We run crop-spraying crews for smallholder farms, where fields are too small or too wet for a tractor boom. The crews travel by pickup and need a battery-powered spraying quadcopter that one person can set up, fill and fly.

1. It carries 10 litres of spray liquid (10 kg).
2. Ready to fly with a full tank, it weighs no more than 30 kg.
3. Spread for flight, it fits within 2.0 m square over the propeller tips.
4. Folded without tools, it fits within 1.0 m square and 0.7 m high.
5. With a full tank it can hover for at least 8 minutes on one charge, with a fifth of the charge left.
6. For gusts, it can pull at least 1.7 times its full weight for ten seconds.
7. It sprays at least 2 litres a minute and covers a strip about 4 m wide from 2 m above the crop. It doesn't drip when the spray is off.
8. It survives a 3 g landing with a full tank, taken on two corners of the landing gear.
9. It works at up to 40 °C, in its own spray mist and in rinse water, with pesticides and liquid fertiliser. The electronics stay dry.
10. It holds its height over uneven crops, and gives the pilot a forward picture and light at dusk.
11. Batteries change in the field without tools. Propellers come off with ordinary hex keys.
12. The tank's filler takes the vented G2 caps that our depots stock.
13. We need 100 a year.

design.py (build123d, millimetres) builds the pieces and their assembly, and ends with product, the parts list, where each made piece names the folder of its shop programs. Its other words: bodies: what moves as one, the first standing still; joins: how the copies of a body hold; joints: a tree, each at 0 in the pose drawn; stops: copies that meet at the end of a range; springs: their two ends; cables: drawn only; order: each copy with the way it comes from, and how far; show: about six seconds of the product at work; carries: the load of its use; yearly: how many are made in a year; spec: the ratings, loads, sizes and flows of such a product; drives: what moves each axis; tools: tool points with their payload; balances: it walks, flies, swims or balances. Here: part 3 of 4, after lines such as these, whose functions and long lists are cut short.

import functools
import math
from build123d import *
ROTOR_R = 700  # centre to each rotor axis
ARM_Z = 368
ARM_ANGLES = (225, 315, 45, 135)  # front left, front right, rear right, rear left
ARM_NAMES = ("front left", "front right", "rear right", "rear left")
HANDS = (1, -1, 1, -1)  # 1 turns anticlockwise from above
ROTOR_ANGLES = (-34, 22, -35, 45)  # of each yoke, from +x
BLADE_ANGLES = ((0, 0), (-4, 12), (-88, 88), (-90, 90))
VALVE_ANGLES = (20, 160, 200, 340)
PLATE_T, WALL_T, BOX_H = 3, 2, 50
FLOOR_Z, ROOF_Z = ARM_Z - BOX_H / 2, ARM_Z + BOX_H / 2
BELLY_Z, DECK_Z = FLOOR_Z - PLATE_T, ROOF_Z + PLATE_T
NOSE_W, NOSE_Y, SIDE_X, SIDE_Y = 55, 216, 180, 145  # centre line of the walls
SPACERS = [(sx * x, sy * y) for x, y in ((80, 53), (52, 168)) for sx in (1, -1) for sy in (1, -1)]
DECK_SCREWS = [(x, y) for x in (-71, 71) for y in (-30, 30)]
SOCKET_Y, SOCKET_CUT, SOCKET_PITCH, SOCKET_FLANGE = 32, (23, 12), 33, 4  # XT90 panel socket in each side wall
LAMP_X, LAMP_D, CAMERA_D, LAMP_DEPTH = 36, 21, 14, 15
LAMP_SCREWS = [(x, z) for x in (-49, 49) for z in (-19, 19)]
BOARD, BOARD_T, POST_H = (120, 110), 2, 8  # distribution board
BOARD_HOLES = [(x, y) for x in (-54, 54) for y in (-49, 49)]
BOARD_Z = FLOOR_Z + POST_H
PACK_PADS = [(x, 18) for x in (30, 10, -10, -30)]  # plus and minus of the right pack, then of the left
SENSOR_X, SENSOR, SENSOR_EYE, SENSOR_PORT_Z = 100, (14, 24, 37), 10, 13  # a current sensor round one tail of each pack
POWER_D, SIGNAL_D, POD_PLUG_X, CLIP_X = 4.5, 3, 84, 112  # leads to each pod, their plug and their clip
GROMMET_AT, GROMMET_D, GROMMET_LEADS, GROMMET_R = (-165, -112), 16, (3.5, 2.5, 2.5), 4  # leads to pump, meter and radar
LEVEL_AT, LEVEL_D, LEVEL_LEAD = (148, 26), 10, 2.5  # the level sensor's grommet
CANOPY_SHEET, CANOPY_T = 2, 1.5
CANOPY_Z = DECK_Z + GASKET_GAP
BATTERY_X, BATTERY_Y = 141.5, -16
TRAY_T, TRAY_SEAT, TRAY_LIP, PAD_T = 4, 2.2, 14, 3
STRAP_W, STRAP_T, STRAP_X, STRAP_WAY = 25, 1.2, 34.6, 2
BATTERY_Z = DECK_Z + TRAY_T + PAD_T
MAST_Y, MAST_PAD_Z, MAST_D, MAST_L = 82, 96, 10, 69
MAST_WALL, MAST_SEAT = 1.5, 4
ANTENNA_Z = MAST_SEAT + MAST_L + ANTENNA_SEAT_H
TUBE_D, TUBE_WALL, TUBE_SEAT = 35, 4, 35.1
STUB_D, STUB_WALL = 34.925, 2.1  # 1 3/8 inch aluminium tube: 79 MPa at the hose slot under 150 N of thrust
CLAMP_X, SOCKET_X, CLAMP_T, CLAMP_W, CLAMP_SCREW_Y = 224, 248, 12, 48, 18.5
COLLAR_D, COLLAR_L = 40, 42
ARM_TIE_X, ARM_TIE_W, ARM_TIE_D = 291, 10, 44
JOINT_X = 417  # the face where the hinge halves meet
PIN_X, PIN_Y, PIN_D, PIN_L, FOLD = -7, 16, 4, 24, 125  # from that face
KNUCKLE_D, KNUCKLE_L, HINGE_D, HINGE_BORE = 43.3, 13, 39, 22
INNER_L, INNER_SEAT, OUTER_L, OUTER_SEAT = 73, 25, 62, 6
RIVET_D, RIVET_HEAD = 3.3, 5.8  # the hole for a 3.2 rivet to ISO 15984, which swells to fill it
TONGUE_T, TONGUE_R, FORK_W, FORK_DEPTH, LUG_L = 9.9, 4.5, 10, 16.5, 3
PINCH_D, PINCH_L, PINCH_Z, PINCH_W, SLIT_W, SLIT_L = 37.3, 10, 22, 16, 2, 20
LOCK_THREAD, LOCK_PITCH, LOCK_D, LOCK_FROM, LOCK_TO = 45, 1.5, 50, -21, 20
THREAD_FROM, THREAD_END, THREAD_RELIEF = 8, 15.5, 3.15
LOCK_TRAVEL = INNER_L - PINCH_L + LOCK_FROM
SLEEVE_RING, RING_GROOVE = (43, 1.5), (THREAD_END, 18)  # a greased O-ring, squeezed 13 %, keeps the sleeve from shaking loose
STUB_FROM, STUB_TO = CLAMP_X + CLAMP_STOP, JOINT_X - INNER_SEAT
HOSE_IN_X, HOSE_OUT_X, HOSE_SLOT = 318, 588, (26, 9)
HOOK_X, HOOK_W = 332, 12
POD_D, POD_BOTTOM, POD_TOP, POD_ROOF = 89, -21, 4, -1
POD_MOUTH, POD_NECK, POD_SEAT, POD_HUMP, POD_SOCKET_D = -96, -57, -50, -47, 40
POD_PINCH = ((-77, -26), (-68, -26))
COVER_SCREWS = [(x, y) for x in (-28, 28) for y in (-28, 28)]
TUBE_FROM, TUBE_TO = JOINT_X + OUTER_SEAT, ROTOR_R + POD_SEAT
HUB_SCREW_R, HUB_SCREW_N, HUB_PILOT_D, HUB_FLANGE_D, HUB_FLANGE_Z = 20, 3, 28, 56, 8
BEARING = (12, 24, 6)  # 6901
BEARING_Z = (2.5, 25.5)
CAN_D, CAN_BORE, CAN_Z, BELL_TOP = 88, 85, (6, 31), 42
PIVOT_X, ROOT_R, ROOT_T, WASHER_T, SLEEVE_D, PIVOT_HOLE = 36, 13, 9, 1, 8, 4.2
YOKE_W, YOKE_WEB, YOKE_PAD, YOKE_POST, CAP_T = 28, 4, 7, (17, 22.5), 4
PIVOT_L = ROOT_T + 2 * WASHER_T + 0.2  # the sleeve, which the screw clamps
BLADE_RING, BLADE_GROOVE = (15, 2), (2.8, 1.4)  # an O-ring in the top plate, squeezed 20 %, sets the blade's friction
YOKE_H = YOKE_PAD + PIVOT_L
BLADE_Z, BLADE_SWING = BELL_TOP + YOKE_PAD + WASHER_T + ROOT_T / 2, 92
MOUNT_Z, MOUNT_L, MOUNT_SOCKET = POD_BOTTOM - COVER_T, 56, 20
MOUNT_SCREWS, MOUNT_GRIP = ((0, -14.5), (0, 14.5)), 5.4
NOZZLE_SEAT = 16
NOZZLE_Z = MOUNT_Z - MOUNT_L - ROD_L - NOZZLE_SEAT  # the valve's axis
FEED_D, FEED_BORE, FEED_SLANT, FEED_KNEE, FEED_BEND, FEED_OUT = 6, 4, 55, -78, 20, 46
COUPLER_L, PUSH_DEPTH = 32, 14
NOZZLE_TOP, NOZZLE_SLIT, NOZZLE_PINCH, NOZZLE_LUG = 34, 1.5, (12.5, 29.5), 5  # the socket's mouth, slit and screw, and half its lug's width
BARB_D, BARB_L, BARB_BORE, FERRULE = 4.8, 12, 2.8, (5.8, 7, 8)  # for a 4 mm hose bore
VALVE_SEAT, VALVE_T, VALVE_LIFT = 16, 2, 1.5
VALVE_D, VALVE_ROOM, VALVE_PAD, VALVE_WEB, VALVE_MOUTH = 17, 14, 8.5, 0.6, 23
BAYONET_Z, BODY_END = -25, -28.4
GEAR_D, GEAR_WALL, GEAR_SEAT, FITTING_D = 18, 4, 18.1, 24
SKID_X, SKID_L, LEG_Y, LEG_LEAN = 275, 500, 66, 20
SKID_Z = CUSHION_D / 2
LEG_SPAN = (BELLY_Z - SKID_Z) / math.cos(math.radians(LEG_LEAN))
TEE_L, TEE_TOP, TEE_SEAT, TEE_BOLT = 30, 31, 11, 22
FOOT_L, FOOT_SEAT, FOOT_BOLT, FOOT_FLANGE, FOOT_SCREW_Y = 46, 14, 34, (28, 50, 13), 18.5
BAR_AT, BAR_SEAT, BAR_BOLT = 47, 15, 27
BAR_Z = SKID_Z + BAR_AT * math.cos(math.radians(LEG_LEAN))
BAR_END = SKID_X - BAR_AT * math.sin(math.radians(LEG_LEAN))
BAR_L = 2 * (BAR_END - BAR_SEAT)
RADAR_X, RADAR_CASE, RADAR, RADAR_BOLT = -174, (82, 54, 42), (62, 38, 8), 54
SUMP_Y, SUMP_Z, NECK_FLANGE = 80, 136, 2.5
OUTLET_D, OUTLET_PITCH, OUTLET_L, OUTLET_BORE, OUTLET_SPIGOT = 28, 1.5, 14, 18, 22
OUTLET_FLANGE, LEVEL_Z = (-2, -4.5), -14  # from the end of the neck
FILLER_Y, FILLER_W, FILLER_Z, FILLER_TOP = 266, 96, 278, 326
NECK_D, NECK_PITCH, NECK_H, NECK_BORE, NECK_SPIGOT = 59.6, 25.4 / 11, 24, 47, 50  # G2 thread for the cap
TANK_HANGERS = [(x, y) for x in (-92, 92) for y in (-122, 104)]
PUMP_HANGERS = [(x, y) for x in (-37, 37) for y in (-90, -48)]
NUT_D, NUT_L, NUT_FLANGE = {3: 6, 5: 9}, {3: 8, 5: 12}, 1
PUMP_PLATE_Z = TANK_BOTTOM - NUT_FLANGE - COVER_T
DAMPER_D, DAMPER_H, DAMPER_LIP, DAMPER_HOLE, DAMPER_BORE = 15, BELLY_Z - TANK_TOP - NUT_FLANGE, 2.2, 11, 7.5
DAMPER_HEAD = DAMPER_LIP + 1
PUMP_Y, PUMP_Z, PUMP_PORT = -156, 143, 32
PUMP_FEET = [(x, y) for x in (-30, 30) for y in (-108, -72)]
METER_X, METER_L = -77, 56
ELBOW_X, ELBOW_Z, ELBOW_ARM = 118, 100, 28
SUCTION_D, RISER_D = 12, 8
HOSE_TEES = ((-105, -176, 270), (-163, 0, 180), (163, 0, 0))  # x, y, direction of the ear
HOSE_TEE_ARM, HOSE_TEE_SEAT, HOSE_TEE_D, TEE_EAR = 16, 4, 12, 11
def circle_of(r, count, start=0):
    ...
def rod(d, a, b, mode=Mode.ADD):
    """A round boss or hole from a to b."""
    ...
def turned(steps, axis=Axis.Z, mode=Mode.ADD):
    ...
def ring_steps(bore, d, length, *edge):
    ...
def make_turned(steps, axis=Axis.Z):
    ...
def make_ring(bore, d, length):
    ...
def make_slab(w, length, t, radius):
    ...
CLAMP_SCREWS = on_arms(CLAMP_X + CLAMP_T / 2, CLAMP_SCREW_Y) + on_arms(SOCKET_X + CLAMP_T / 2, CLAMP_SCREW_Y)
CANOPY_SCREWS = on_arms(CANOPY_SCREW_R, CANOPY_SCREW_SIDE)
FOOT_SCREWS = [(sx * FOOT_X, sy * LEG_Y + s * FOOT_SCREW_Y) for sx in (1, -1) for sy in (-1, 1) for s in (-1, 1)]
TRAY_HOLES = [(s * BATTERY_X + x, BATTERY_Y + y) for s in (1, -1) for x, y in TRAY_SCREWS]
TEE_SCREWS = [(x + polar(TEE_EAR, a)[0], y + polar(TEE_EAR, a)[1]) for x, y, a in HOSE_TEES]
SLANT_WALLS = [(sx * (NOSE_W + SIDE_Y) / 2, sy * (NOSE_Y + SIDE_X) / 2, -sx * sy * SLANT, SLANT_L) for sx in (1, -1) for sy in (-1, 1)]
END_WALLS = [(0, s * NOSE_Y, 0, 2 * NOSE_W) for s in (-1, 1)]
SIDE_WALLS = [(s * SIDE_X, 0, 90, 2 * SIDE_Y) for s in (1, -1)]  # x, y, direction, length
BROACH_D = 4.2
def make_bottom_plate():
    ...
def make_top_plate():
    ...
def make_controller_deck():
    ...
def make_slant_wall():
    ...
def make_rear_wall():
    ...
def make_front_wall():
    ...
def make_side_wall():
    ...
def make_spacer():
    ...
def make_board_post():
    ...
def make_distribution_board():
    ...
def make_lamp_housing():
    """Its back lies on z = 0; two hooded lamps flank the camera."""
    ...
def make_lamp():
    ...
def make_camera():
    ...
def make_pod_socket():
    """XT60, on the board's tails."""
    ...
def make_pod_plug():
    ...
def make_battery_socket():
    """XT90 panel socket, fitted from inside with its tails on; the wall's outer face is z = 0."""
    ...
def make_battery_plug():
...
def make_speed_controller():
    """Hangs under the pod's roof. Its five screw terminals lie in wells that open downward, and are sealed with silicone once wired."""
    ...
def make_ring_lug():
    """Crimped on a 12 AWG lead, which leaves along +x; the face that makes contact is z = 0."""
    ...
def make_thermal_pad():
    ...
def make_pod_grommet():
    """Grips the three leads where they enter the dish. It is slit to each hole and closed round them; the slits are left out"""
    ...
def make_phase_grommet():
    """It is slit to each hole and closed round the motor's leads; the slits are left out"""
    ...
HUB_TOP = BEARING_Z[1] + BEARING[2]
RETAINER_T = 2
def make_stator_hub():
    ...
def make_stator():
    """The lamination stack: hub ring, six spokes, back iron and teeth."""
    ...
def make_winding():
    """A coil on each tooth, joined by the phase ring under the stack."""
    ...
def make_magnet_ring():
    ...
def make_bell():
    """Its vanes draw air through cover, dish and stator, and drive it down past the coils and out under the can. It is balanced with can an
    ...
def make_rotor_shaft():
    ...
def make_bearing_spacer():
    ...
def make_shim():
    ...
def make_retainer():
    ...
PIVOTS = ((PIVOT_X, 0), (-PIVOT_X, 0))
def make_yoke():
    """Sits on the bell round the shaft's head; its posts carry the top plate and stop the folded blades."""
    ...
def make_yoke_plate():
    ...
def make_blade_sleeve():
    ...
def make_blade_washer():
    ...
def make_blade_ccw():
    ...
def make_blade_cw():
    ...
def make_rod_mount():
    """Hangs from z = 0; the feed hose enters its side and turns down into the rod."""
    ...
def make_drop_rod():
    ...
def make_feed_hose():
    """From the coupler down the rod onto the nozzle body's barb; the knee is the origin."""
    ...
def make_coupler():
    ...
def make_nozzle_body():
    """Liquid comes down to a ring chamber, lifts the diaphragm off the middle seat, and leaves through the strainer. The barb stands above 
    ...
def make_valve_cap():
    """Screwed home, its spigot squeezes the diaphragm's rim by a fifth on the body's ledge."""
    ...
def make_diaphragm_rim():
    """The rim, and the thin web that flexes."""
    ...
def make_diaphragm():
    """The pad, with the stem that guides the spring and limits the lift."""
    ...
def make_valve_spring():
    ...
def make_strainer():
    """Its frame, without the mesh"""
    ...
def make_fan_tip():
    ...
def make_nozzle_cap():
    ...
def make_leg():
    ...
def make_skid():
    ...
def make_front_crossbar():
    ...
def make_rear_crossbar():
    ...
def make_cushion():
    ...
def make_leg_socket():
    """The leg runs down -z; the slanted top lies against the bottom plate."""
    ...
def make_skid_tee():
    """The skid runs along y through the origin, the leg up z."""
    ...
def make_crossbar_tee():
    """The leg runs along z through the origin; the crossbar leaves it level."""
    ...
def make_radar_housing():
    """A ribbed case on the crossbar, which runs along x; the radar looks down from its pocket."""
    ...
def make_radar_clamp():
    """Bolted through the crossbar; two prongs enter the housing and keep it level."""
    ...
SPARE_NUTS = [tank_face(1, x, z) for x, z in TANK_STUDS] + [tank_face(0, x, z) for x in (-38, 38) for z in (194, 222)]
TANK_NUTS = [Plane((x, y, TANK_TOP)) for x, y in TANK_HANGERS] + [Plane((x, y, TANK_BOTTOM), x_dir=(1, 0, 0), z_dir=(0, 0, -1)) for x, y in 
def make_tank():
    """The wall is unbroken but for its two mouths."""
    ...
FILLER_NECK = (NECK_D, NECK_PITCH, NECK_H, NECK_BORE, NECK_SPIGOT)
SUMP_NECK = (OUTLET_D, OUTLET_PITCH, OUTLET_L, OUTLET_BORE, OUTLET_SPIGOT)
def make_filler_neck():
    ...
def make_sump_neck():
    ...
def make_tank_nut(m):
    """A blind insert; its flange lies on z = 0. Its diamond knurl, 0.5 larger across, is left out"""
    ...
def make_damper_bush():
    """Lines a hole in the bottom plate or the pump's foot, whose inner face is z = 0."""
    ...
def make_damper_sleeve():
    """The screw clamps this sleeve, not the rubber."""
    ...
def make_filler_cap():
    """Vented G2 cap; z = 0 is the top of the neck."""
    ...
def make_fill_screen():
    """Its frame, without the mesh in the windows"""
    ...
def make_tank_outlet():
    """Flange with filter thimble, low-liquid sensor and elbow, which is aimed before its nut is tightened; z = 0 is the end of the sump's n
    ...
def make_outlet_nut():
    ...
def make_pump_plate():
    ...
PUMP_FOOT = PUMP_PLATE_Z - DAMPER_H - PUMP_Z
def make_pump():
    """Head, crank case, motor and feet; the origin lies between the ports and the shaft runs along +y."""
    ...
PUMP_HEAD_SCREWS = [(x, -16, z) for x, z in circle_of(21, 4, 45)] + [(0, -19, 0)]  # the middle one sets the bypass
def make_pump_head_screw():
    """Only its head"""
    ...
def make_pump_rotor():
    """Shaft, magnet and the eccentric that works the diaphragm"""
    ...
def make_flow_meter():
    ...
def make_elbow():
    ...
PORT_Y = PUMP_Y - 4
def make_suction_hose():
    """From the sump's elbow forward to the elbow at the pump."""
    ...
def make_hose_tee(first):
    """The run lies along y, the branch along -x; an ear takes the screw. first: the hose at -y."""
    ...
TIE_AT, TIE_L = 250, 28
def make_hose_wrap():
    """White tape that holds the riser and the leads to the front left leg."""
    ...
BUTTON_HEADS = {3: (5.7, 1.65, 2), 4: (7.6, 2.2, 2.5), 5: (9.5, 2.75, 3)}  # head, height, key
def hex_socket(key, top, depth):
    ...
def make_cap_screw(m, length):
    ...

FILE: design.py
@functools.cache
def make_button_screw(m, length):
    head, h, key = BUTTON_HEADS[m]
    with BuildPart() as part:
        turned(((0, -length), (m, -length, 0.12 * m), (m, 0), (head, 0), (head, 0.15 * h), (0.9 * head, 0.4 * h), (0.45 * head, h), (0, h)))
        hex_socket(key, h, 0.6 * h)
    return part.part


def make_nut(m, flats, h, collar=0):
    with BuildPart() as part:
        with BuildSketch():
            RegularPolygon(flats / 2, 6, major_radius=False)
        extrude(amount=h)
        if collar:
            rod(flats - 0.4, (0, 0, h), (0, 0, h + collar))
        Hole(m / 2)
    return part.part


def make_broaching_nut():
    """Its knurled shank cuts into the laminate."""
    return make_turned(((3, -1.5), (BROACH_D + 0.08, -1.5), (BROACH_D + 0.08, 0), (5.6, 0), (5.6, 1.5), (3, 1.5)))


def make_rivet(grip):
    """A countersunk blind rivet as set; the head's top is z = 0."""
    return make_turned(((1.5, 0), (RIVET_HEAD, 0), (RIVET_D, (RIVET_D - RIVET_HEAD) / 2), (RIVET_D, -grip - 0.1), (4.6, -grip - 0.2), (4.6, -grip - 1.2), (3, -grip - 2.4), (1.5, -grip - 2.4)))


def make_o_ring(bore, cord):
    with BuildPart() as part:
        Torus((bore + cord) / 2, cord / 2)
    return part.part


# ---------------------------------------------------------------- places
ARMS = [Pos(0, 0, ARM_Z) * Rot(0, 0, a) for a in ARM_ANGLES]
JOINTS = [arm * Pos(JOINT_X, 0, 0) for arm in ARMS]
PODS = [arm * Pos(ROTOR_R, 0, 0) for arm in ARMS]
ROTORS = [pod * Rot(0, 0, turn - a) for pod, turn, a in zip(PODS, ROTOR_ANGLES, ARM_ANGLES)]
BLADES = [rotor * Rot(0, 0, 180 * k) * Pos(PIVOT_X, 0, BLADE_Z) * Rot(0, 0, swings[k]) for rotor, swings in zip(ROTORS, BLADE_ANGLES) for k in (0, 1)]
NOZZLES = [pod * Pos(0, 0, NOZZLE_Z) * Rot(0, 0, turn - a) for pod, turn, a in zip(PODS, VALVE_ANGLES, ARM_ANGLES)]
COUPLERS = [pod * Pos(0, 0, FEED_KNEE) * Rot(0, -FEED_SLANT, 0) * Pos(0, 0, FEED_OUT + COUPLER_L / 2 - PUSH_DEPTH) for pod in PODS]
CLIPS = [arm * Pos(CLIP_X, 0, 0) for arm in ARMS]
POD_PLUGS = [arm * Pos(POD_PLUG_X, 0, 0) * Rot(0, 90, 0) * Rot(0, 0, -90) for arm in ARMS]
COLLARS = [joint * Pos(x, 0, 0) for joint in JOINTS for x in (-INNER_L, OUTER_L - PINCH_L)]
SKIDS = [Rot(0, 0, a) * Pos(SKID_X, 0, SKID_Z) * Rot(0, -LEG_LEAN, 0) for a in (0, 180)]
LEGS = [skid * Pos(0, y, 0) for skid in SKIDS for y in (-LEG_Y, LEG_Y)]  # front right, rear right, rear left, front left
RADAR_AT = Pos(RADAR_X, -LEG_Y, BAR_Z)
ALONG_X, ALONG_Y, FLIP = Rot(0, 90, 0), Rot(-90, 0, 0), Rot(180, 0, 0)
CROSS_BOLTS = ([leg * Pos(0, 0, z) * ALONG_Y for z in (LEG_SPAN - FOOT_BOLT, BAR_AT, TEE_BOLT) for leg in LEGS] + [leg * ALONG_X for leg in LEGS]
               + [Pos(s * (BAR_END - BAR_BOLT), y, BAR_Z) * ALONG_Y * FLIP for y in (-LEG_Y, LEG_Y) for s in (1, -1)] + [RADAR_AT * Pos(RADAR_BOLT, 0, 0) * ALONG_Y * FLIP])
BATTERIES = [Pos(s * BATTERY_X, BATTERY_Y, 0) for s in (1, -1)]
PLUGS = [Pos(204, 102, 505) * Rot(0, 135, 0) * Rot(0, 0, -90), Pos(-123, 143, 515) * Rot(0, 125, 0) * Rot(0, 0, -90)]
BALANCE_PLUGS = [Pos(205, 128, 518) * ALONG_X, Pos(-153, -50, 490) * Rot(0, 0, -90) * ALONG_X]  # for the charger
SOCKETS = [Pos(s * (SIDE_X + WALL_T / 2), SOCKET_Y, ARM_Z) * Rot(0, s * 90, 0) * Rot(0, 0, s * 90) for s in (1, -1)]
FRONT = Pos(0, -NOSE_Y - WALL_T / 2, ARM_Z) * Rot(90, 0, 0)
WALL_NUTS = [FRONT * Pos(x, y) for x, y in LAMP_SCREWS]
WALL_SCREWS = [nut * Pos(0, 0, 2.5) for nut in WALL_NUTS] + [socket * Pos(s * SOCKET_PITCH / 2, 0) for socket in SOCKETS for s in (-1, 1)]
SENSORS = [Pos(s * SENSOR_X, PACK_PADS[0][1], FLOOR_Z) for s in (1, -1)]
RING_LUGS = [pod * Pos(x, y, TERMINAL_Z) * Rot(0, 0, 180 * (x < 0)) for pod in PODS for x, y in TERMINALS]
MAST = Pos(0, MAST_Y, CANOPY_Z + MAST_PAD_Z)
NECK = Pos(0, FILLER_Y, FILLER_TOP + NECK_H)
PUMP = Pos(0, PUMP_Y, PUMP_Z)
DAMPERS = [Pos(x, y, FLOOR_Z) for x, y in TANK_HANGERS] + [Pos(x, y, PUMP_Z + PUMP_FOOT - PLATE_T) * FLIP for x, y in PUMP_FEET]
TEES = [Pos(x, y, BELLY_Z - HOSE_TEE_D / 2 - 1) * Rot(0, 0, a) for x, y, a in HOSE_TEES]
INLET_FROM, INLET_TO = PUMP_PORT - PUSH_DEPTH, ELBOW_X - ELBOW_ARM + PUSH_DEPTH
METER_SEAT = METER_X + METER_L / 2 - PUSH_DEPTH


def standing(x, y, direction, length):
    return Pos(x, y, ARM_Z) * Rot(0, 0, direction) * Rot(90, 0, 0) * Pos(0, 0, -WALL_T / 2)


def level(places, z):
    return [Pos(x, y, z) for x, y in places]


def within(frames, places):
    return [frame * place for frame in frames for place in places]


def riveted(places, d):
    return within(ARMS, [Pos(x, s * d / 2, 0) * Rot(-90 * s, 0, 0) for x, s in places])


def copies(piece, places, shift=Location()):
    return [Part(piece.wrapped.Moved((place * shift).wrapped)) for place in places]


if __name__ == "__main__":
    lock_nut, broaching_nut = make_nut(3, 5.5, 2.4, 1.6), make_broaching_nut()
    assembly = Compound(children=[
        Pos(0, 0, BELLY_Z) * make_bottom_plate(),  # Bottom plate-1
        Pos(0, 0, ROOF_Z) * make_top_plate(),  # Top plate-1
        standing(*END_WALLS[0]) * make_front_wall(),  # Front wall-1
        standing(*END_WALLS[1]) * make_rear_wall(),  # Rear wall-1
        *copies(make_slant_wall(), [standing(*wall) for wall in SLANT_WALLS]),  # Slant wall
        *copies(make_side_wall(), [standing(*wall) for wall in SIDE_WALLS]),  # Side wall
        *copies(make_spacer(), level(SPACERS, FLOOR_Z)),  # Spacer
        *copies(make_button_screw(3, 10), level(SPACERS, BELLY_Z), FLIP),  # Spacer screw
        *copies(make_button_screw(3, 10), level(SPACERS, DECK_Z)),  # Spacer screw
        *copies(make_root_clamp(), ARMS, Pos(CLAMP_X, 0, 0)),  # Root clamp
        *copies(make_root_socket(), ARMS, Pos(SOCKET_X, 0, 0)),  # Root socket
        *copies(make_button_screw(4, 10), level(CLAMP_SCREWS, BELLY_Z), FLIP),  # Root screw
        *copies(make_button_screw(4, 10), level(CLAMP_SCREWS, DECK_Z)),  # Root screw
        FRONT * make_lamp_housing(),  # Lamp housing-1
        *copies(make_lamp(), [FRONT * Pos(x, 0, 2) for x in (-LAMP_X, LAMP_X)]),  # Lamp
        FRONT * Pos(0, 0, 2) * make_camera(),  # Camera-1
        *copies(make_battery_socket(), SOCKETS),  # Battery socket
        *copies(broaching_nut, WALL_NUTS, Pos(0, 0, -WALL_T) * FLIP),  # Wall nut
        *copies(make_button_screw(3, 8), WALL_SCREWS),  # Wall screw
        Pos(*GROMMET_AT, BELLY_Z) * make_grommet(GROMMET_D, GROMMET_LEADS, GROMMET_WAYS),  # Grommet-1
        Pos(*LEVEL_AT, BELLY_Z) * make_grommet(LEVEL_D, [LEVEL_LEAD], [(0, 0)]),  # Sensor grommet-1
        *copies(make_current_sensor(), SENSORS),  # Current sensor
        *copies(make_cable_clip(), CLIPS),  # Cable clip
        *copies(make_pod_socket(), POD_PLUGS),  # Pod socket
        *copies(make_pod_plug(), POD_PLUGS),  # Pod plug
        Pos(0, 0, BOARD_Z) * make_distribution_board(),  # Distribution board-1
        *copies(make_board_post(), level(BOARD_HOLES, FLOOR_Z)),  # Board post
        *copies(make_cap_screw(3, 16), level(BOARD_HOLES, BOARD_Z + BOARD_T)),  # Board screw
        *copies(broaching_nut, level(BOARD_HOLES, BELLY_Z), FLIP),  # Board nut
        Pos(0, 0, DECK_Z) * make_controller_deck(),  # Controller deck-1
        *copies(make_button_screw(3, 8), level(DECK_SCREWS, DECK_Z + PLATE_T)),  # Deck screw
        Pos(0, 0, DECK_Z + PLATE_T) * make_controller_pad(),  # Controller pad-1
        Pos(MODULES["Flight controller"][0]) * make_module(*MODULES["Flight controller"][1]),  # Flight controller-1
        Pos(MODULES["Power module"][0]) * make_module(*MODULES["Power module"][1]),  # Power module-1
        Pos(MODULES["CAN hub"][0]) * make_module(*MODULES["CAN hub"][1]),  # CAN hub-1
        Pos(MODULES["Receiver"][0]) * make_module(*MODULES["Receiver"][1]),  # Receiver-1
        Pos(0, 0, DECK_Z) * make_canopy_gasket(),  # Canopy gasket-1
        *copies(make_rim_spacer(), level(CANOPY_SCREWS, DECK_Z)),  # Rim spacer
        Pos(0, 0, CANOPY_Z) * make_canopy(),  # Canopy-1
        *copies(broaching_nut, level(CANOPY_SCREWS + TRAY_HOLES + DECK_SCREWS, ROOF_Z), FLIP),  # Deck nut
        *copies(make_button_screw(3, 10), level(CANOPY_SCREWS, CANOPY_Z + CANOPY_T)),  # Canopy screw
        MAST * make_mast_foot(),  # Mast foot-1
        MAST * Pos(0, 0, -CANOPY_T) * FLIP * make_nut(MAST_D, 16, 5),  # Mast nut-1
        MAST * Pos(0, 0, MAST_SEAT) * make_mast(),  # Mast-1
        MAST * Pos(0, 0, MAST_SEAT + MAST_L) * make_antenna_seat(),  # Antenna seat-1
        MAST * Pos(0, 0, -12) * make_mast_bush(),  # Mast bush-1
        MAST * Pos(0, 0, ANTENNA_Z) * make_antenna(),  # Antenna-1
        *copies(make_battery_tray(), BATTERIES, Pos(0, 0, DECK_Z)),  # Battery tray
        *copies(make_button_screw(3, 8), level(TRAY_HOLES, DECK_Z + TRAY_SEAT)),  # Tray screw
        *copies(make_battery_pad(), BATTERIES, Pos(0, 0, DECK_Z + TRAY_T)),  # Battery pad
        *copies(make_battery(), BATTERIES, Pos(0, 0, BATTERY_Z)),  # Battery
        *copies(make_battery_strap(), BATTERIES, Pos(0, 0, DECK_Z + STRAP_WAY)),  # Battery strap
        *copies(make_battery_plug(), PLUGS),  # Battery plug
        *copies(make_slab(5, 16, 8, 0.5), BALANCE_PLUGS),  # Balance plug
        *copies(make_stub(), ARMS, Pos(STUB_FROM, 0, 0)),  # Stub
        *copies(make_root_bung(), ARMS, Plane.YZ.offset(STUB_FROM).location),  # Root bung
        *copies(make_arm_tie(), ARMS, Pos(ARM_TIE_X, 0, 0)),  # Arm tie
        *copies(make_strap_hook(), ARMS[2:], Pos(HOOK_X, 0, 0)),  # Strap hook
        *copies(make_inner_hinge(), JOINTS),  # Inner hinge
        *copies(make_outer_hinge(), JOINTS),  # Outer hinge
        *copies(make_hinge_liner(), within(JOINTS, [Pos(-FORK_DEPTH, 0, 0), Rot(0, 180, 0)])),  # Hinge liner
        *copies(make_turned(((0, 0), (PIN_D, 0, 0.4), (PIN_D, PIN_L, 0.4), (0, PIN_L))), JOINTS, Pos(PIN_X, PIN_Y, -PIN_L / 2)),  # Hinge pin
        *copies(make_lock_sleeve(), JOINTS),  # Lock sleeve
        *copies(make_o_ring(*SLEEVE_RING), JOINTS, Pos(sum(RING_GROOVE) / 2, 0, 0) * ALONG_X),  # Sleeve O-ring
        *copies(make_pinch_collar(), COLLARS),  # Pinch collar
        *copies(make_cap_screw(2.5, 16), COLLARS, Pos(PINCH_L / 2, PINCH_W / 2, PINCH_Z) * ALONG_Y),  # Collar screw
        *copies(make_rivet((HINGE_D - STUB_D) / 2 + STUB_WALL), riveted(HINGE_RIVETS[:2], HINGE_D)),  # Stub rivet
        *copies(make_rivet((HINGE_D - TUBE_D) / 2 + TUBE_WALL), riveted(HINGE_RIVETS[2:], HINGE_D)),  # Hinge rivet
        *copies(make_rivet((COLLAR_D - STUB_D) / 2 + STUB_WALL), riveted(SOCKET_RIVETS[:2], COLLAR_D)),  # Root rivet
        *copies(make_rivet((POD_SOCKET_D - TUBE_D) / 2 + TUBE_WALL), riveted(SOCKET_RIVETS[2:], POD_SOCKET_D)),  # Socket rivet
        *copies(make_outer_tube(), ARMS, Pos(TUBE_FROM, 0, 0)),  # Outer tube
        *copies(make_hose_grommet(), within(ARMS, [Pos(HOSE_IN_X, 0, 0), Pos(HOSE_OUT_X, 0, 0)])),  # Hose grommet
        *copies(make_pod_base(), PODS),  # Pod base
        *copies(make_pod_boot(), PODS),  # Pod boot
        *copies(make_cap_screw(3, 12), within(PODS, level(POD_PINCH, POD_TOP))),  # Pod screw
        *copies(make_pod_cover(), PODS, Pos(0, 0, MOUNT_Z)),  # Pod cover
        *copies(make_button_screw(3, 10), within(PODS, level(COVER_SCREWS, MOUNT_Z)), FLIP),  # Cover screw
        *copies(make_thermal_pad(), PODS, Pos(0, 0, POD_BOTTOM)),  # Thermal pad

        *copies(make_speed_controller(), PODS),  # Speed controller
        *copies(make_cap_screw(3, 12), within(PODS, level(ESC_SCREWS, ESC_EAR_Z)), FLIP),  # Controller screw
        *copies(make_ring_lug(), RING_LUGS),  # Ring lug
        *copies(make_button_screw(3, 5), RING_LUGS, Pos(0, 0, -RING_LUG_T) * FLIP),  # Terminal screw
        *copies(make_pod_grommet(), PODS),  # Pod grommet
        *copies(make_phase_grommet(), PODS),  # Phase grommet
        *copies(make_stator_hub(), PODS),  # Stator hub
        *copies(make_cap_screw(3, 10), within(PODS, level(HUB_SCREWS, HUB_FLANGE_Z))),  # Hub screw
        *copies(make_stator(), PODS, Pos(0, 0, HUB_FLANGE_Z)),  # Stator
        *copies(make_winding(), PODS, Pos(0, 0, HUB_FLANGE_Z)),  # Winding
        *copies(make_turned(ring_steps(15.9, BEARING[1], BEARING[2], 0.3)), within(PODS, [Pos(0, 0, z) for z in BEARING_Z])),  # Bearing outer ring
        *copies(make_ring(BEARING[0], 15.8, BEARING[2]), within(PODS, [Pos(0, 0, z) for z in BEARING_Z])),  # Bearing inner ring
        *copies(make_bearing_spacer(), ROTORS, Pos(0, 0, BEARING_Z[0] + BEARING[2])),  # Bearing spacer
        *copies(make_shim(), ROTORS, Pos(0, 0, HUB_TOP)),  # Shim
        *copies(make_rotor_shaft(), ROTORS),  # Rotor shaft
        *copies(make_retainer(), ROTORS, Pos(0, 0, BEARING_Z[0] - RETAINER_T)),  # Retainer
        *copies(make_button_screw(5, 12), ROTORS, Pos(0, 0, BEARING_Z[0] - RETAINER_T) * FLIP),  # Retainer screw
        *copies(make_bell(), ROTORS),  # Bell
        *copies(make_magnet_ring(), ROTORS),  # Magnet ring
        *copies(make_yoke(), ROTORS, Pos(0, 0, BELL_TOP)),  # Yoke
        *copies(make_cap_screw(3, 10), within(ROTORS, level(PROP_SCREWS, BELL_TOP + YOKE_WEB))),  # Yoke screw
        *copies(make_yoke_plate(), ROTORS, Pos(0, 0, BELL_TOP + YOKE_H)),  # Yoke plate
        *copies(make_cap_screw(4, 22), within(ROTORS, level(PIVOTS, BELL_TOP + YOKE_H + CAP_T))),  # Pivot screw
        *copies(make_blade_sleeve(), BLADES, Pos(0, 0, -ROOT_T / 2 - WASHER_T)),  # Blade sleeve
        *copies(make_blade_washer(), within(BLADES, [Pos(0, 0, -ROOT_T / 2 - WASHER_T), Pos(0, 0, ROOT_T / 2)])),  # Blade washer
        *copies(make_o_ring(*BLADE_RING), BLADES, Pos(0, 0, (PIVOT_L + BLADE_GROOVE[1]) / 2)),  # Blade O-ring
        *copies(make_blade_ccw(), BLADES[0:2] + BLADES[4:6]),  # Propeller blade CCW
        *copies(make_blade_cw(), BLADES[2:4] + BLADES[6:8]),  # Propeller blade CW
        *copies(make_rod_mount(), PODS, Pos(0, 0, MOUNT_Z)),  # Rod mount
        *copies(make_cap_screw(3, 10), within(PODS, level(MOUNT_SCREWS, MOUNT_Z - MOUNT_GRIP)), FLIP),  # Mount screw
        *copies(make_drop_rod(), PODS, Pos(0, 0, NOZZLE_Z + NOZZLE_SEAT)),  # Drop rod
        *copies(make_feed_hose(), PODS, Pos(0, 0, FEED_KNEE)),  # Feed hose
        *copies(make_coupler(), COUPLERS),  # Hose coupler
        *copies(make_nozzle_body(), NOZZLES),  # Nozzle body
        *copies(make_ring(*FERRULE), NOZZLES, Pos(0, 0, NOZZLE_TOP + 2)),  # Hose ferrule
        *copies(make_cap_screw(3, 10), NOZZLES, Pos(NOZZLE_PINCH[0], NOZZLE_LUG, NOZZLE_PINCH[1]) * ALONG_Y),  # Nozzle screw
        *copies(make_valve_cap(), NOZZLES),  # Valve cap
        *copies(make_diaphragm(), NOZZLES),  # Diaphragm
        *copies(make_diaphragm_rim(), NOZZLES),  # Diaphragm rim
        *copies(make_valve_spring(), NOZZLES, Pos(VALVE_SEAT + VALVE_T, 0, 0) * ALONG_X),  # Valve spring
        *copies(make_ring(9, 16, 2), NOZZLES, Pos(0, 0, BODY_END - 1.6)),  # Tip gasket
        *copies(make_strainer(), NOZZLES),  # Strainer
        *copies(make_fan_tip(), NOZZLES),  # Fan tip
        *copies(make_nozzle_cap(), NOZZLES),  # Nozzle cap
        *copies(make_leg_socket(), LEGS, Pos(0, 0, LEG_SPAN)),  # Leg socket
        *copies(make_button_screw(5, 12), level(FOOT_SCREWS, FLOOR_Z)),  # Leg screw
        *copies(make_leg(), LEGS, Pos(0, 0, TEE_SEAT) * Rot(0, 0, 90)),  # Leg
        *copies(make_skid_tee(), LEGS),  # Skid tee
        *copies(make_skid(), SKIDS, ALONG_Y * Pos(0, 0, -SKID_L / 2)),  # Skid
        *copies(make_cushion(), within(SKIDS, [ALONG_Y, ALONG_Y * FLIP]), Pos(0, 0, LEG_Y + TEE_L / 2)),  # Cushion
        *copies(make_crossbar_tee(), LEGS, Pos(0, 0, BAR_AT)),  # Crossbar tee
        Pos(-BAR_L / 2, -LEG_Y, BAR_Z) * ALONG_X * Rot(0, 0, 90) * make_front_crossbar(),  # Front crossbar-1
        Pos(-BAR_L / 2, LEG_Y, BAR_Z) * ALONG_X * Rot(0, 0, 90) * make_rear_crossbar(),  # Rear crossbar-1
        *copies(make_cap_screw(3, 30), CROSS_BOLTS, Pos(0, 0, FITTING_D / 2)),  # Cross bolt
        *copies(lock_nut, CROSS_BOLTS, FLIP * Pos(0, 0, FITTING_D / 2)),  # Cross nut
        RADAR_AT * make_radar_housing(),  # Radar housing-1
        RADAR_AT * make_radar_clamp(),  # Radar clamp-1
        RADAR_AT * Pos(0, 0, -2 - RADAR_CASE[2] / 2) * make_slab(*RADAR, 2),  # Radar-1
        make_tank(),  # Tank-1
        Pos(0, FILLER_Y, FILLER_TOP) * make_filler_neck(),  # Filler neck-1
        Pos(0, SUMP_Y, SUMP_Z + OUTLET_L) * FLIP * make_sump_neck(),  # Sump neck-1
        *copies(make_tank_nut(5), [face.location for face in TANK_NUTS]),  # Tank nut
        *copies(make_tank_nut(3), [face.location for face in SPARE_NUTS]),  # Accessory nut
        *copies(make_ring(DAMPER_BORE, DAMPER_D, DAMPER_H), DAMPERS, Pos(0, 0, -PLATE_T - DAMPER_H)),  # Damper ring
        *copies(make_damper_bush(), DAMPERS),  # Damper bush
        *copies(make_damper_sleeve(), DAMPERS),  # Damper sleeve
        *copies(make_button_screw(5, 25), DAMPERS[:4], Pos(0, 0, DAMPER_HEAD)),  # Tank screw
        NECK * make_fill_screen(),  # Fill screen-1
        NECK * make_ring(NECK_BORE, NECK_D - 1, 2.4),  # Cap gasket-1
        NECK * make_filler_cap(),  # Filler cap-1
        Pos(0, SUMP_Y, SUMP_Z - 2) * make_ring(OUTLET_BORE, OUTLET_D - 1, 2.4),  # Outlet gasket-1
        Pos(0, SUMP_Y, SUMP_Z) * make_tank_outlet(),  # Tank outlet-1
        Pos(0, SUMP_Y, SUMP_Z) * make_outlet_nut(),  # Outlet nut-1
        Pos(0, 0, PUMP_PLATE_Z) * make_pump_plate(),  # Pump plate-1
        *copies(make_button_screw(5, 12), level(PUMP_HANGERS, PUMP_PLATE_Z), FLIP),  # Plate screw
        *copies(make_button_screw(5, 20), DAMPERS[4:], Pos(0, 0, DAMPER_HEAD)),  # Pump screw
        PUMP * make_pump(),  # Pump-1
        PUMP * make_pump_rotor(),  # Pump rotor-1
        *copies(make_pump_head_screw(), [PUMP * Pos(at) for at in PUMP_HEAD_SCREWS], ALONG_Y * FLIP),  # Pump head screw
        make_suction_hose(),  # Suction hose-1
        Pos(ELBOW_X, PORT_Y, PUMP_Z) * make_elbow(),  # Hose elbow-1
        Pos(INLET_FROM, PORT_Y, PUMP_Z) * ALONG_X * make_ring(8, SUCTION_D, INLET_TO - INLET_FROM),  # Inlet hose-1
        Pos(METER_SEAT, PORT_Y, PUMP_Z) * ALONG_X * make_ring(8, SUCTION_D, -INLET_FROM - METER_SEAT),  # Meter hose-1
        Pos(METER_X, PORT_Y, PUMP_Z) * make_flow_meter(),  # Flow meter-1
        TEES[0] * make_hose_tee(RISER_D),  # Riser tee-1
        *copies(make_hose_tee(FEED_D), TEES[1:]),  # Hose tee
        *copies(make_cap_screw(3, 10), level(TEE_SCREWS, BELLY_Z - 4), FLIP),  # Tee screw
        *copies(broaching_nut, level(TEE_SCREWS, FLOOR_Z)),  # Tee nut
        LEGS[3] * Pos(0, 0, TIE_AT) * Rot(0, 0, 180) * make_hose_wrap(),  # Hose wrap-1
    ])


# ---------------------------------------------------------------- the product
UP, DOWN = Vector(0, 0, 1), Vector(0, 0, -1)
FORE, AFT, LEFT, RIGHT = Vector(0, -1, 0), Vector(0, 1, 0), Vector(-1, 0, 0), Vector(1, 0, 0)
CARBON, ALLOY, NYLON = ("phenolic laminate", "#23262c plastic"), ("aluminium 6061-T6", "black anodised"), ("PA12", "black plastic")
SHEET, STAINLESS, FOAM = ("aluminium 5052-H32", "black anodised"), ("stainless steel 303", "stainless steel"), ("foam", "#3a3f48 foam")


def spot(place, x=0, y=0, z=0):
    return (place * Pos(x, y, z)).position


def way(place, x=0, y=0, z=0):
    return spot(place, x, y, z) - spot(place)


def run(name, first, last):
    return [f"{name}-{n}" for n in range(first, last + 1)]


def of(name, k, each):
    """The copies of a piece on arm k."""
    return run(name, k * each + 1, (k + 1) * each)


def thread(male, d, pitch, a, b):
    return {"threads": [{"male": male, "d": d, "pitch": pitch, "from": a, "to": b}]}


def tapped_m3(ends):
    return [thread(False, 3, 0.5, a, b)["threads"][0] for a, b in ends]


def bought(what, finish, material, grams, **more):
    return {"bought": what, "finish": finish, "material": material, "grams": grams, **more}


def put(names, way_in=None, travel=60, **more):
    return {"put": [names] if isinstance(names, str) else names, **({"from": way_in, "travel": travel} if way_in is not None else {}), **more}


def group(name, steps, way_in, travel):
    return [{"group": name, "steps": steps}, put("@" + name, way_in, travel)]


MADE = {
    CARBON: ("Bottom plate", "Top plate", "Controller deck", "Front wall", "Rear wall", "Slant wall", "Side wall", "Outer tube", "Drop rod", "Leg", "Front crossbar", "Rear crossbar", "Mast"),
    ALLOY: ("Spacer", "Root clamp", "Root socket", "Pinch collar", "Pod base", "Stator hub", "Bell", "Yoke", "Yoke plate",
            "Stub", "Skid", "Leg socket", "Skid tee", "Mast foot", "Antenna seat"),
    ("aluminium 7075-T6", ALLOY[1]): ("Inner hinge", "Outer hinge", "Lock sleeve"),
    SHEET: ("Pod cover", "Pump plate"),
    STAINLESS: ("Rotor shaft", "Bearing spacer", "Shim", "Retainer", "Blade sleeve", "Rim spacer"),
    NYLON: ("Lamp housing", "Battery tray", "Strap hook", "Hinge liner", "Rod mount", "Crossbar tee", "Radar clamp"),
    FOAM: ("Canopy gasket", "Battery pad", "Controller pad", "Root bung", "Cushion"),
    ("PA12", "#a9cfc8 paint"): ("Radar housing",),
    ("acetal (POM)", "black plastic"): ("Board post", "Blade washer"),
    ("PA6-GF30", "#4c5a70 plastic"): ("Propeller blade CCW", "Propeller blade CW"),
    ("ABS", "#ccf01a paint"): ("Canopy",),
    ("HDPE", "#e4f1f1 plastic"): ("Tank", "Filler neck", "Sump neck"),
    ("stainless steel 304", "stainless steel"): ("Valve spring",),
    ("silicone", "grey rubber"): ("Thermal pad",),
    ("FR4", "green"): ("Distribution board",),
}
PUMP_UNIT, STATOR_UNIT = "brushless diaphragm pump 48 V 60 W, 5 L/min, with motor and driver", "wound stator of brushless motor 8120, 100 rpm/V, 48 V 3100 W"
OUTLET_UNIT = "tank outlet with union nut, filter, elbow and level sensor 5 V"
pieces = {name: {"folder": name.lower().replace(" ", "_"), "material": material, "finish": finish} for (material, finish), names in MADE.items() for name in names}
pieces["Outer hinge"] |= thread(True, LOCK_THREAD, LOCK_PITCH, (THREAD_FROM, 0, 0), (THREAD_END, 0, 0))
pieces["Lock sleeve"] |= thread(False, LOCK_THREAD, LOCK_PITCH, (THREAD_END, 0, 0), (LOCK_RELIEF[1], 0, 0))
pieces["Mast foot"] |= thread(True, MAST_D, 1, (0, 0, -2), (0, 0, -10))
for name, (d, pitch, h, *_) in (("Filler neck", FILLER_NECK), ("Sump neck", SUMP_NECK)):
    pieces[name] |= thread(True, d, pitch, (0, 0, h), (0, 0, NECK_FLANGE + 1.5 * pitch))
pieces |= {
    **{name: {"bought": what, **({"material": "stainless steel 304", "finish": "stainless steel"} if "ISO" in what else {})} for name, what in {
        "Spacer screw": "ISO7380 M3x10", "Root screw": "ISO7380 M4x10", "Wall screw": "ISO7380 M3x8", "Board screw": "ISO4762 M3x16",
        "Deck screw": "ISO7380 M3x8", "Canopy screw": "ISO7380 M3x10", "Mast nut": "ISO4035 M10x1", "Tray screw": "ISO7380 M3x8", "Blade O-ring": "ORING 15x2", "Sleeve O-ring": "ORING 43x1.5",
        "Collar screw": "ISO4762 M2.5x16", "Pod screw": "ISO4762 M3x12", "Cover screw": "ISO7380 M3x10", "Hub screw": "ISO4762 M3x10", "Retainer screw": "ISO7380 M5x12",
        "Bearing outer ring": "BEARING 6901", "Bearing inner ring": "BEARING 6901", "Yoke screw": "ISO4762 M3x10", "Pivot screw": "ISO4762 M4x22", "Mount screw": "ISO4762 M3x10",
        "Leg screw": "ISO7380 M5x12", "Cross bolt": "ISO4762 M3x30", "Cross nut": "ISO10511 M3", "Tank screw": "ISO7380 M5x25", "Plate screw": "ISO7380 M5x12",
        "Pump screw": "ISO7380 M5x20", "Tee screw": "ISO4762 M3x10", "Controller screw": "ISO4762 M3x12", "Terminal screw": "ISO7380 M3x5", "Nozzle screw": "ISO4762 M3x10"}.items()},
    **{name: bought("knurled broaching nut M3 for laminate", "stainless steel", "stainless steel 303", 0.3, **thread(False, 3, 0.5, (0, 0, 1.5), (0, 0, -1.5)))
       for name in ("Wall nut", "Deck nut", "Board nut", "Tee nut")},
    "Hinge pin": bought("hardened dowel pin ISO 8734 4m6 x 24", "stainless steel", "stainless steel 420", 2.4),
    **{name: bought(f"countersunk blind rivet ISO 15984 3.2x{length}", "stainless steel", "stainless steel 304", 0.5, set=True)
       for name, length in (("Root rivet", 8), ("Stub rivet", 8), ("Hinge rivet", 10), ("Socket rivet", 10))},
    **{name: bought(f"blind knurled heat-set insert M{m}", "stainless steel", "stainless steel 304", grams, **thread(False, m, pitch, (0, 0, NUT_FLANGE), (0, 0, 1 - NUT_L[m])))
       for name, m, pitch, grams in (("Tank nut", 5, 0.8, 5), ("Accessory nut", 3, 0.5, 1.8))},
    "Lamp": bought("sealed LED lamp 12 V 3 W, 21 mm", "#e8eef2 plastic", "aluminium 6061-T6", 11),
    "Camera": bought("bullet camera 12 V 1 W, 14 mm", "black plastic", "ABS", 5),
    "Battery": bought("lithium-polymer battery 12S 44.4 V 8 Ah 25C, cased, with protection board and thermistor", "#1b1c24 plastic", "ABS", 1950),
    "Battery plug": bought("anti-spark plug XT90-S", "yellow plastic", "PA6", 8),
    "Balance plug": bought("balance plug JST PHD, 2 x 7 pins", "white plastic", "PA6", 1),
    "Pod socket": bought("socket XT60", "yellow plastic", "PA6", 3.5),
    "Pod plug": bought("plug XT60", "yellow plastic", "PA6", 3.5),
    "Battery socket": bought("panel socket XT90, for fitting from behind", "black plastic", "PA6", 10,
                             threads=tapped_m3(((x, y, -WALL_T), (x, y, -WALL_T - SOCKET_FLANGE)) for x, y in circle_of(SOCKET_PITCH / 2, 2))),
    "Current sensor": bought("split-core Hall current sensor 150 A, 5 V", "black plastic", "PBT-GF30", 25),
    "Ring lug": bought("tinned copper ring lug M3 for 12 AWG", "tin", "copper", 1),
    "Arm tie": bought("hook-and-loop strap 10 x 450 mm", "black fabric", "fabric", 2),
    "Battery strap": bought("hook-and-loop strap 25 mm", "black fabric", "fabric", 9),
    "Grommet": bought("split three-hole grommet for a 16 mm hole", "black rubber", "rubber EPDM", 1.5),
    "Sensor grommet": bought("split grommet for a 10 mm hole", "black rubber", "rubber EPDM", 0.8),
    "Pod boot": bought("rubber end ring 35 x 40", "black rubber", "rubber EPDM", 1.7),
    "Pod grommet": bought("split three-hole cable grommet 14 x 8", "black rubber", "rubber EPDM", 1),
    "Phase grommet": bought("split three-hole oval grommet 26 x 8", "black rubber", "silicone", 1),
    "Hose grommet": bought("oval grommet 26 x 9", "black rubber", "rubber EPDM", 0.5),
    "Mast bush": bought("slit insulating sleeve 6 x 4 x 100", "black rubber", "silicone", 2),
    "Cable clip": bought("stick-on stand-off cable clip 25 mm", "white plastic", "PA6", 1.5),
    "Flight controller": bought("flight controller 5 V 4 W, with gyros, accelerometers and barometer", "#44484e paint", "aluminium 6061-T6", 87),
    "Power module": bought("power module, 60 V to 5 V 3 A converter with voltage sensor", "black plastic", "ABS", 40),
    "CAN hub": bought("CAN hub module 5 V 0.2 W, six ports", "black plastic", "ABS", 22),
    "Receiver": bought("radio receiver and video link 2.4 GHz, 5 V 2 W", "black plastic", "ABS", 28),
    "Antenna": bought("satellite receiver with compass, 5 V 0.5 W", "black plastic", "ABS", 45),
    "Radar": bought("height radar sensor 24 GHz, 5 V 1.5 W", "#a9cfc8 plastic", "ABS", 40),
    "Speed controller": bought("potted brushless speed controller 60 V, 80 A, 120 A peak, with screw terminals", "black plastic", "aluminium 6061-T6", 80,
                               threads=tapped_m3(((x, y, TERMINAL_Z), (x, y, TERMINAL_Z + TERMINAL_THREAD)) for x, y in TERMINALS)),
    "Stator": bought(STATOR_UNIT, "steel", "electrical steel M270-35A", 230),
    "Winding": bought(STATOR_UNIT, "copper", "copper", 130),
    "Magnet ring": bought("outer rotor of brushless motor 8120, 42 magnets", "black paint", "mild steel S235", 132),
    "Feed hose": bought("polyurethane hose 6 x 4", "clear", "TPU", 3, tube=FEED_D),
    "Suction hose": bought("polyurethane hose 12 x 8 x 280", "black plastic", "TPU", 21, tube=SUCTION_D),
    "Inlet hose": bought("polyurethane hose 12 x 8 x 86", "black plastic", "TPU", 6, tube=SUCTION_D),
    "Meter hose": bought("polyurethane hose 12 x 8 x 45", "black plastic", "TPU", 3, tube=SUCTION_D),
    "Hose coupler": bought("push-in union 6", "#1f2c48 plastic", "acetal (POM)", 4),
    "Hose elbow": bought("push-in elbow 12", "#2c3850 plastic", "acetal (POM)", 15),
    "Riser tee": bought("push-in reducing tee 8-6-6 with fixing ear", "#1f2c48 plastic", "acetal (POM)", 7),
    "Hose tee": bought("push-in tee 6 with fixing ear", "#1f2c48 plastic", "acetal (POM)", 7),
    "Flow meter": bought("flow sensor 0.2 to 6 L/min, 5 V", "#3a4868 plastic", "acetal (POM)", 25),
    "Nozzle body": bought("anti-drip nozzle body with hose barb and rod clamp", "black plastic", "PA6", 20,
                          threads=thread(True, 22, 1.5, (VALVE_MOUTH, 0, 0), (12, 0, 0))["threads"] + tapped_m3([[(NOZZLE_PINCH[0], y, NOZZLE_PINCH[1]) for y in (-NOZZLE_SLIT / 2, -NOZZLE_LUG)]])),
    "Hose ferrule": bought("crimp hose clamp for 6 mm hose", "stainless steel", "stainless steel 304", 0.8),
    "Valve cap": bought("anti-drip valve cap", "black plastic", "PP", 7, **thread(False, 22, 1.5, (15, 0, 0), (23, 0, 0))),
    **{name: bought("anti-drip valve diaphragm with stem", "black rubber", "rubber FKM", grams) for name, grams in (("Diaphragm", 1.5), ("Diaphragm rim", 0.5))},
    "Strainer": bought("tip strainer 100 mesh", "stainless steel", "stainless steel 316", 2),
    "Fan tip": bought("flat fan spray tip 110-015", "#12c84a plastic", "acetal (POM)", 2),
    "Nozzle cap": bought("quarter-turn nozzle cap", "#12c84a plastic", "acetal (POM)", 7),
    "Tip gasket": bought("nozzle seat gasket 9 x 16", "black rubber", "rubber FKM", 0.5),
    "Filler cap": bought("vented tank cap G2", "black plastic", "PP", 24, **thread(False, NECK_D, NECK_PITCH, (0, 0, -16), (0, 0, 2))),
    "Cap gasket": bought("flat gasket 47 x 59", "black rubber", "rubber FKM", 4),
    "Fill screen": bought("basket strainer 46 mm", "white plastic", "PP", 6),
    "Tank outlet": bought(OUTLET_UNIT, "black plastic", "PP", 17),
    "Outlet nut": bought(OUTLET_UNIT, "black plastic", "PP", 6, **thread(False, OUTLET_D, OUTLET_PITCH, (0, 0, 9), (0, 0, OUTLET_FLANGE[0]))),
    "Outlet gasket": bought("flat gasket 18 x 27", "black rubber", "rubber FKM", 1.5),
    "Damper ring": bought("rubber damper ring 15 x 9", "black rubber", "rubber CR", 1.5),
    "Damper bush": bought("rubber damper bush 15 x 11", "black rubber", "rubber CR", 0.6),
    "Damper sleeve": bought("flanged spacer sleeve M5 x 14", "stainless steel", "stainless steel 304", 3.5),
    "Pump": bought(PUMP_UNIT, "black plastic", "PA6-GF30", 290),
    "Pump rotor": bought(PUMP_UNIT, "steel", "steel C45", 90),
    "Pump head screw": bought(PUMP_UNIT, "stainless steel", "stainless steel 304", 0.3),
    "Hose wrap": bought("cloth tape 28 mm", "white fabric", "fabric", 2),
}

bodies = {"frame": ["Bottom plate-1"], "pump rotor": ["Pump rotor-1"]}
joints = [{"name": "pump", "type": "hinge", "on": "frame", "moves": "pump rotor", "at": spot(PUMP, y=60), "axis": AFT}]
drives = [{"joint": "pump", "by": ["Pump-1", "Pump rotor-1"], "rated": 0.15, "peak": 0.4, "speed": 18000}]
stops, springs, root_steps, arm_steps, propeller_steps = [], [], [], [], []
# Every screw without a lock nut is set with threadlocker; only those of the motors and propellers are listed
# The walls are bedded in neutral-curing silicone sealant along both plates, in their slots and at their ends, and so is the lamp housing
WALLS = ["Front wall-1", "Rear wall-1", *run("Slant wall", 1, 4), *run("Side wall", 1, 2)]
joins = [
    *([wall, plate, "glue"] for wall in WALLS for plate in ("Bottom plate-1", "Top plate-1")), ["Lamp housing-1", "Front wall-1", "glue"],
    *([nut, "Front wall-1", "press"] for nut in run("Wall nut", 1, 4)), *([sensor, "Bottom plate-1", "glue"] for sensor in run("Current sensor", 1, 2)),
    *([nut, "Top plate-1", "press"] for nut in run("Deck nut", 1, 20)), *([nut, "Bottom plate-1", "press"] for nut in run("Board nut", 1, 4) + run("Tee nut", 1, 3)),
    ["Filler neck-1", "Tank-1", "weld"], ["Sump neck-1", "Tank-1", "weld"], *([nut, "Tank-1", "press"] for nut in run("Tank nut", 1, 8) + run("Accessory nut", 1, 8)),
    *([name, "Lamp housing-1", "glue"] for name in ("Lamp-1", "Lamp-2", "Camera-1")),
    *([name, "Top plate-1", "glue"] for name in ("Power module-1", "CAN hub-1", "Receiver-1", "Canopy gasket-1")),
    ["Controller pad-1", "Controller deck-1", "glue"], ["Flight controller-1", "Controller pad-1", "glue"],
    ["Mast foot-1", "Canopy-1", "glue"], ["Mast-1", "Mast foot-1", "glue"], ["Mast bush-1", "Mast foot-1", "glue"], ["Antenna seat-1", "Mast-1", "glue"], ["Antenna-1", "Antenna seat-1", "glue"],
    *(join for n in (1, 2) for join in ([f"Battery pad-{n}", f"Battery tray-{n}", "glue"], [f"Battery strap-{n}", f"Battery-{n}", "tie"], [f"Strap hook-{n}", f"Stub-{n + 2}", "glue"])),
    *([f"Cushion-{n + 1}", f"Skid-{n // 2 + 1}", "press"] for n in range(4)),
    ["Radar-1", "Radar housing-1", "glue"], ["Radar housing-1", "Radar clamp-1", "glue"], ["Hose wrap-1", "Leg-4", "glue"],
    *([hose + "-1", fitting + "-1", "press"] for hose, fitting in (("Suction hose", "Tank outlet"), ("Suction hose", "Hose elbow"), ("Inlet hose", "Hose elbow"),
                                                                    ("Inlet hose", "Pump"), ("Meter hose", "Pump"), ("Meter hose", "Flow meter"))),
]
UNLOCKED = -360 * LOCK_TRAVEL / LOCK_PITCH
BLADE_COPIES = run("Propeller blade CCW", 1, 2) + run("Propeller blade CW", 1, 2) + run("Propeller blade CCW", 3, 4) + run("Propeller blade CW", 3, 4)


def stowed(k, turns=0):
    """Joint values that set rotor k's yoke across the arm and lay both blades along it."""
    name, across = ARM_NAMES[k], HANDS[k] * (ARM_ANGLES[k] - 90 - ROTOR_ANGLES[k])
    return {f"{name} rotor": (across + 180) % 360 - 180 + 360 * turns, **{f"{name} blade {n + 1}": swing - BLADE_ANGLES[k][n] for n, swing in enumerate((-90, 90))}}
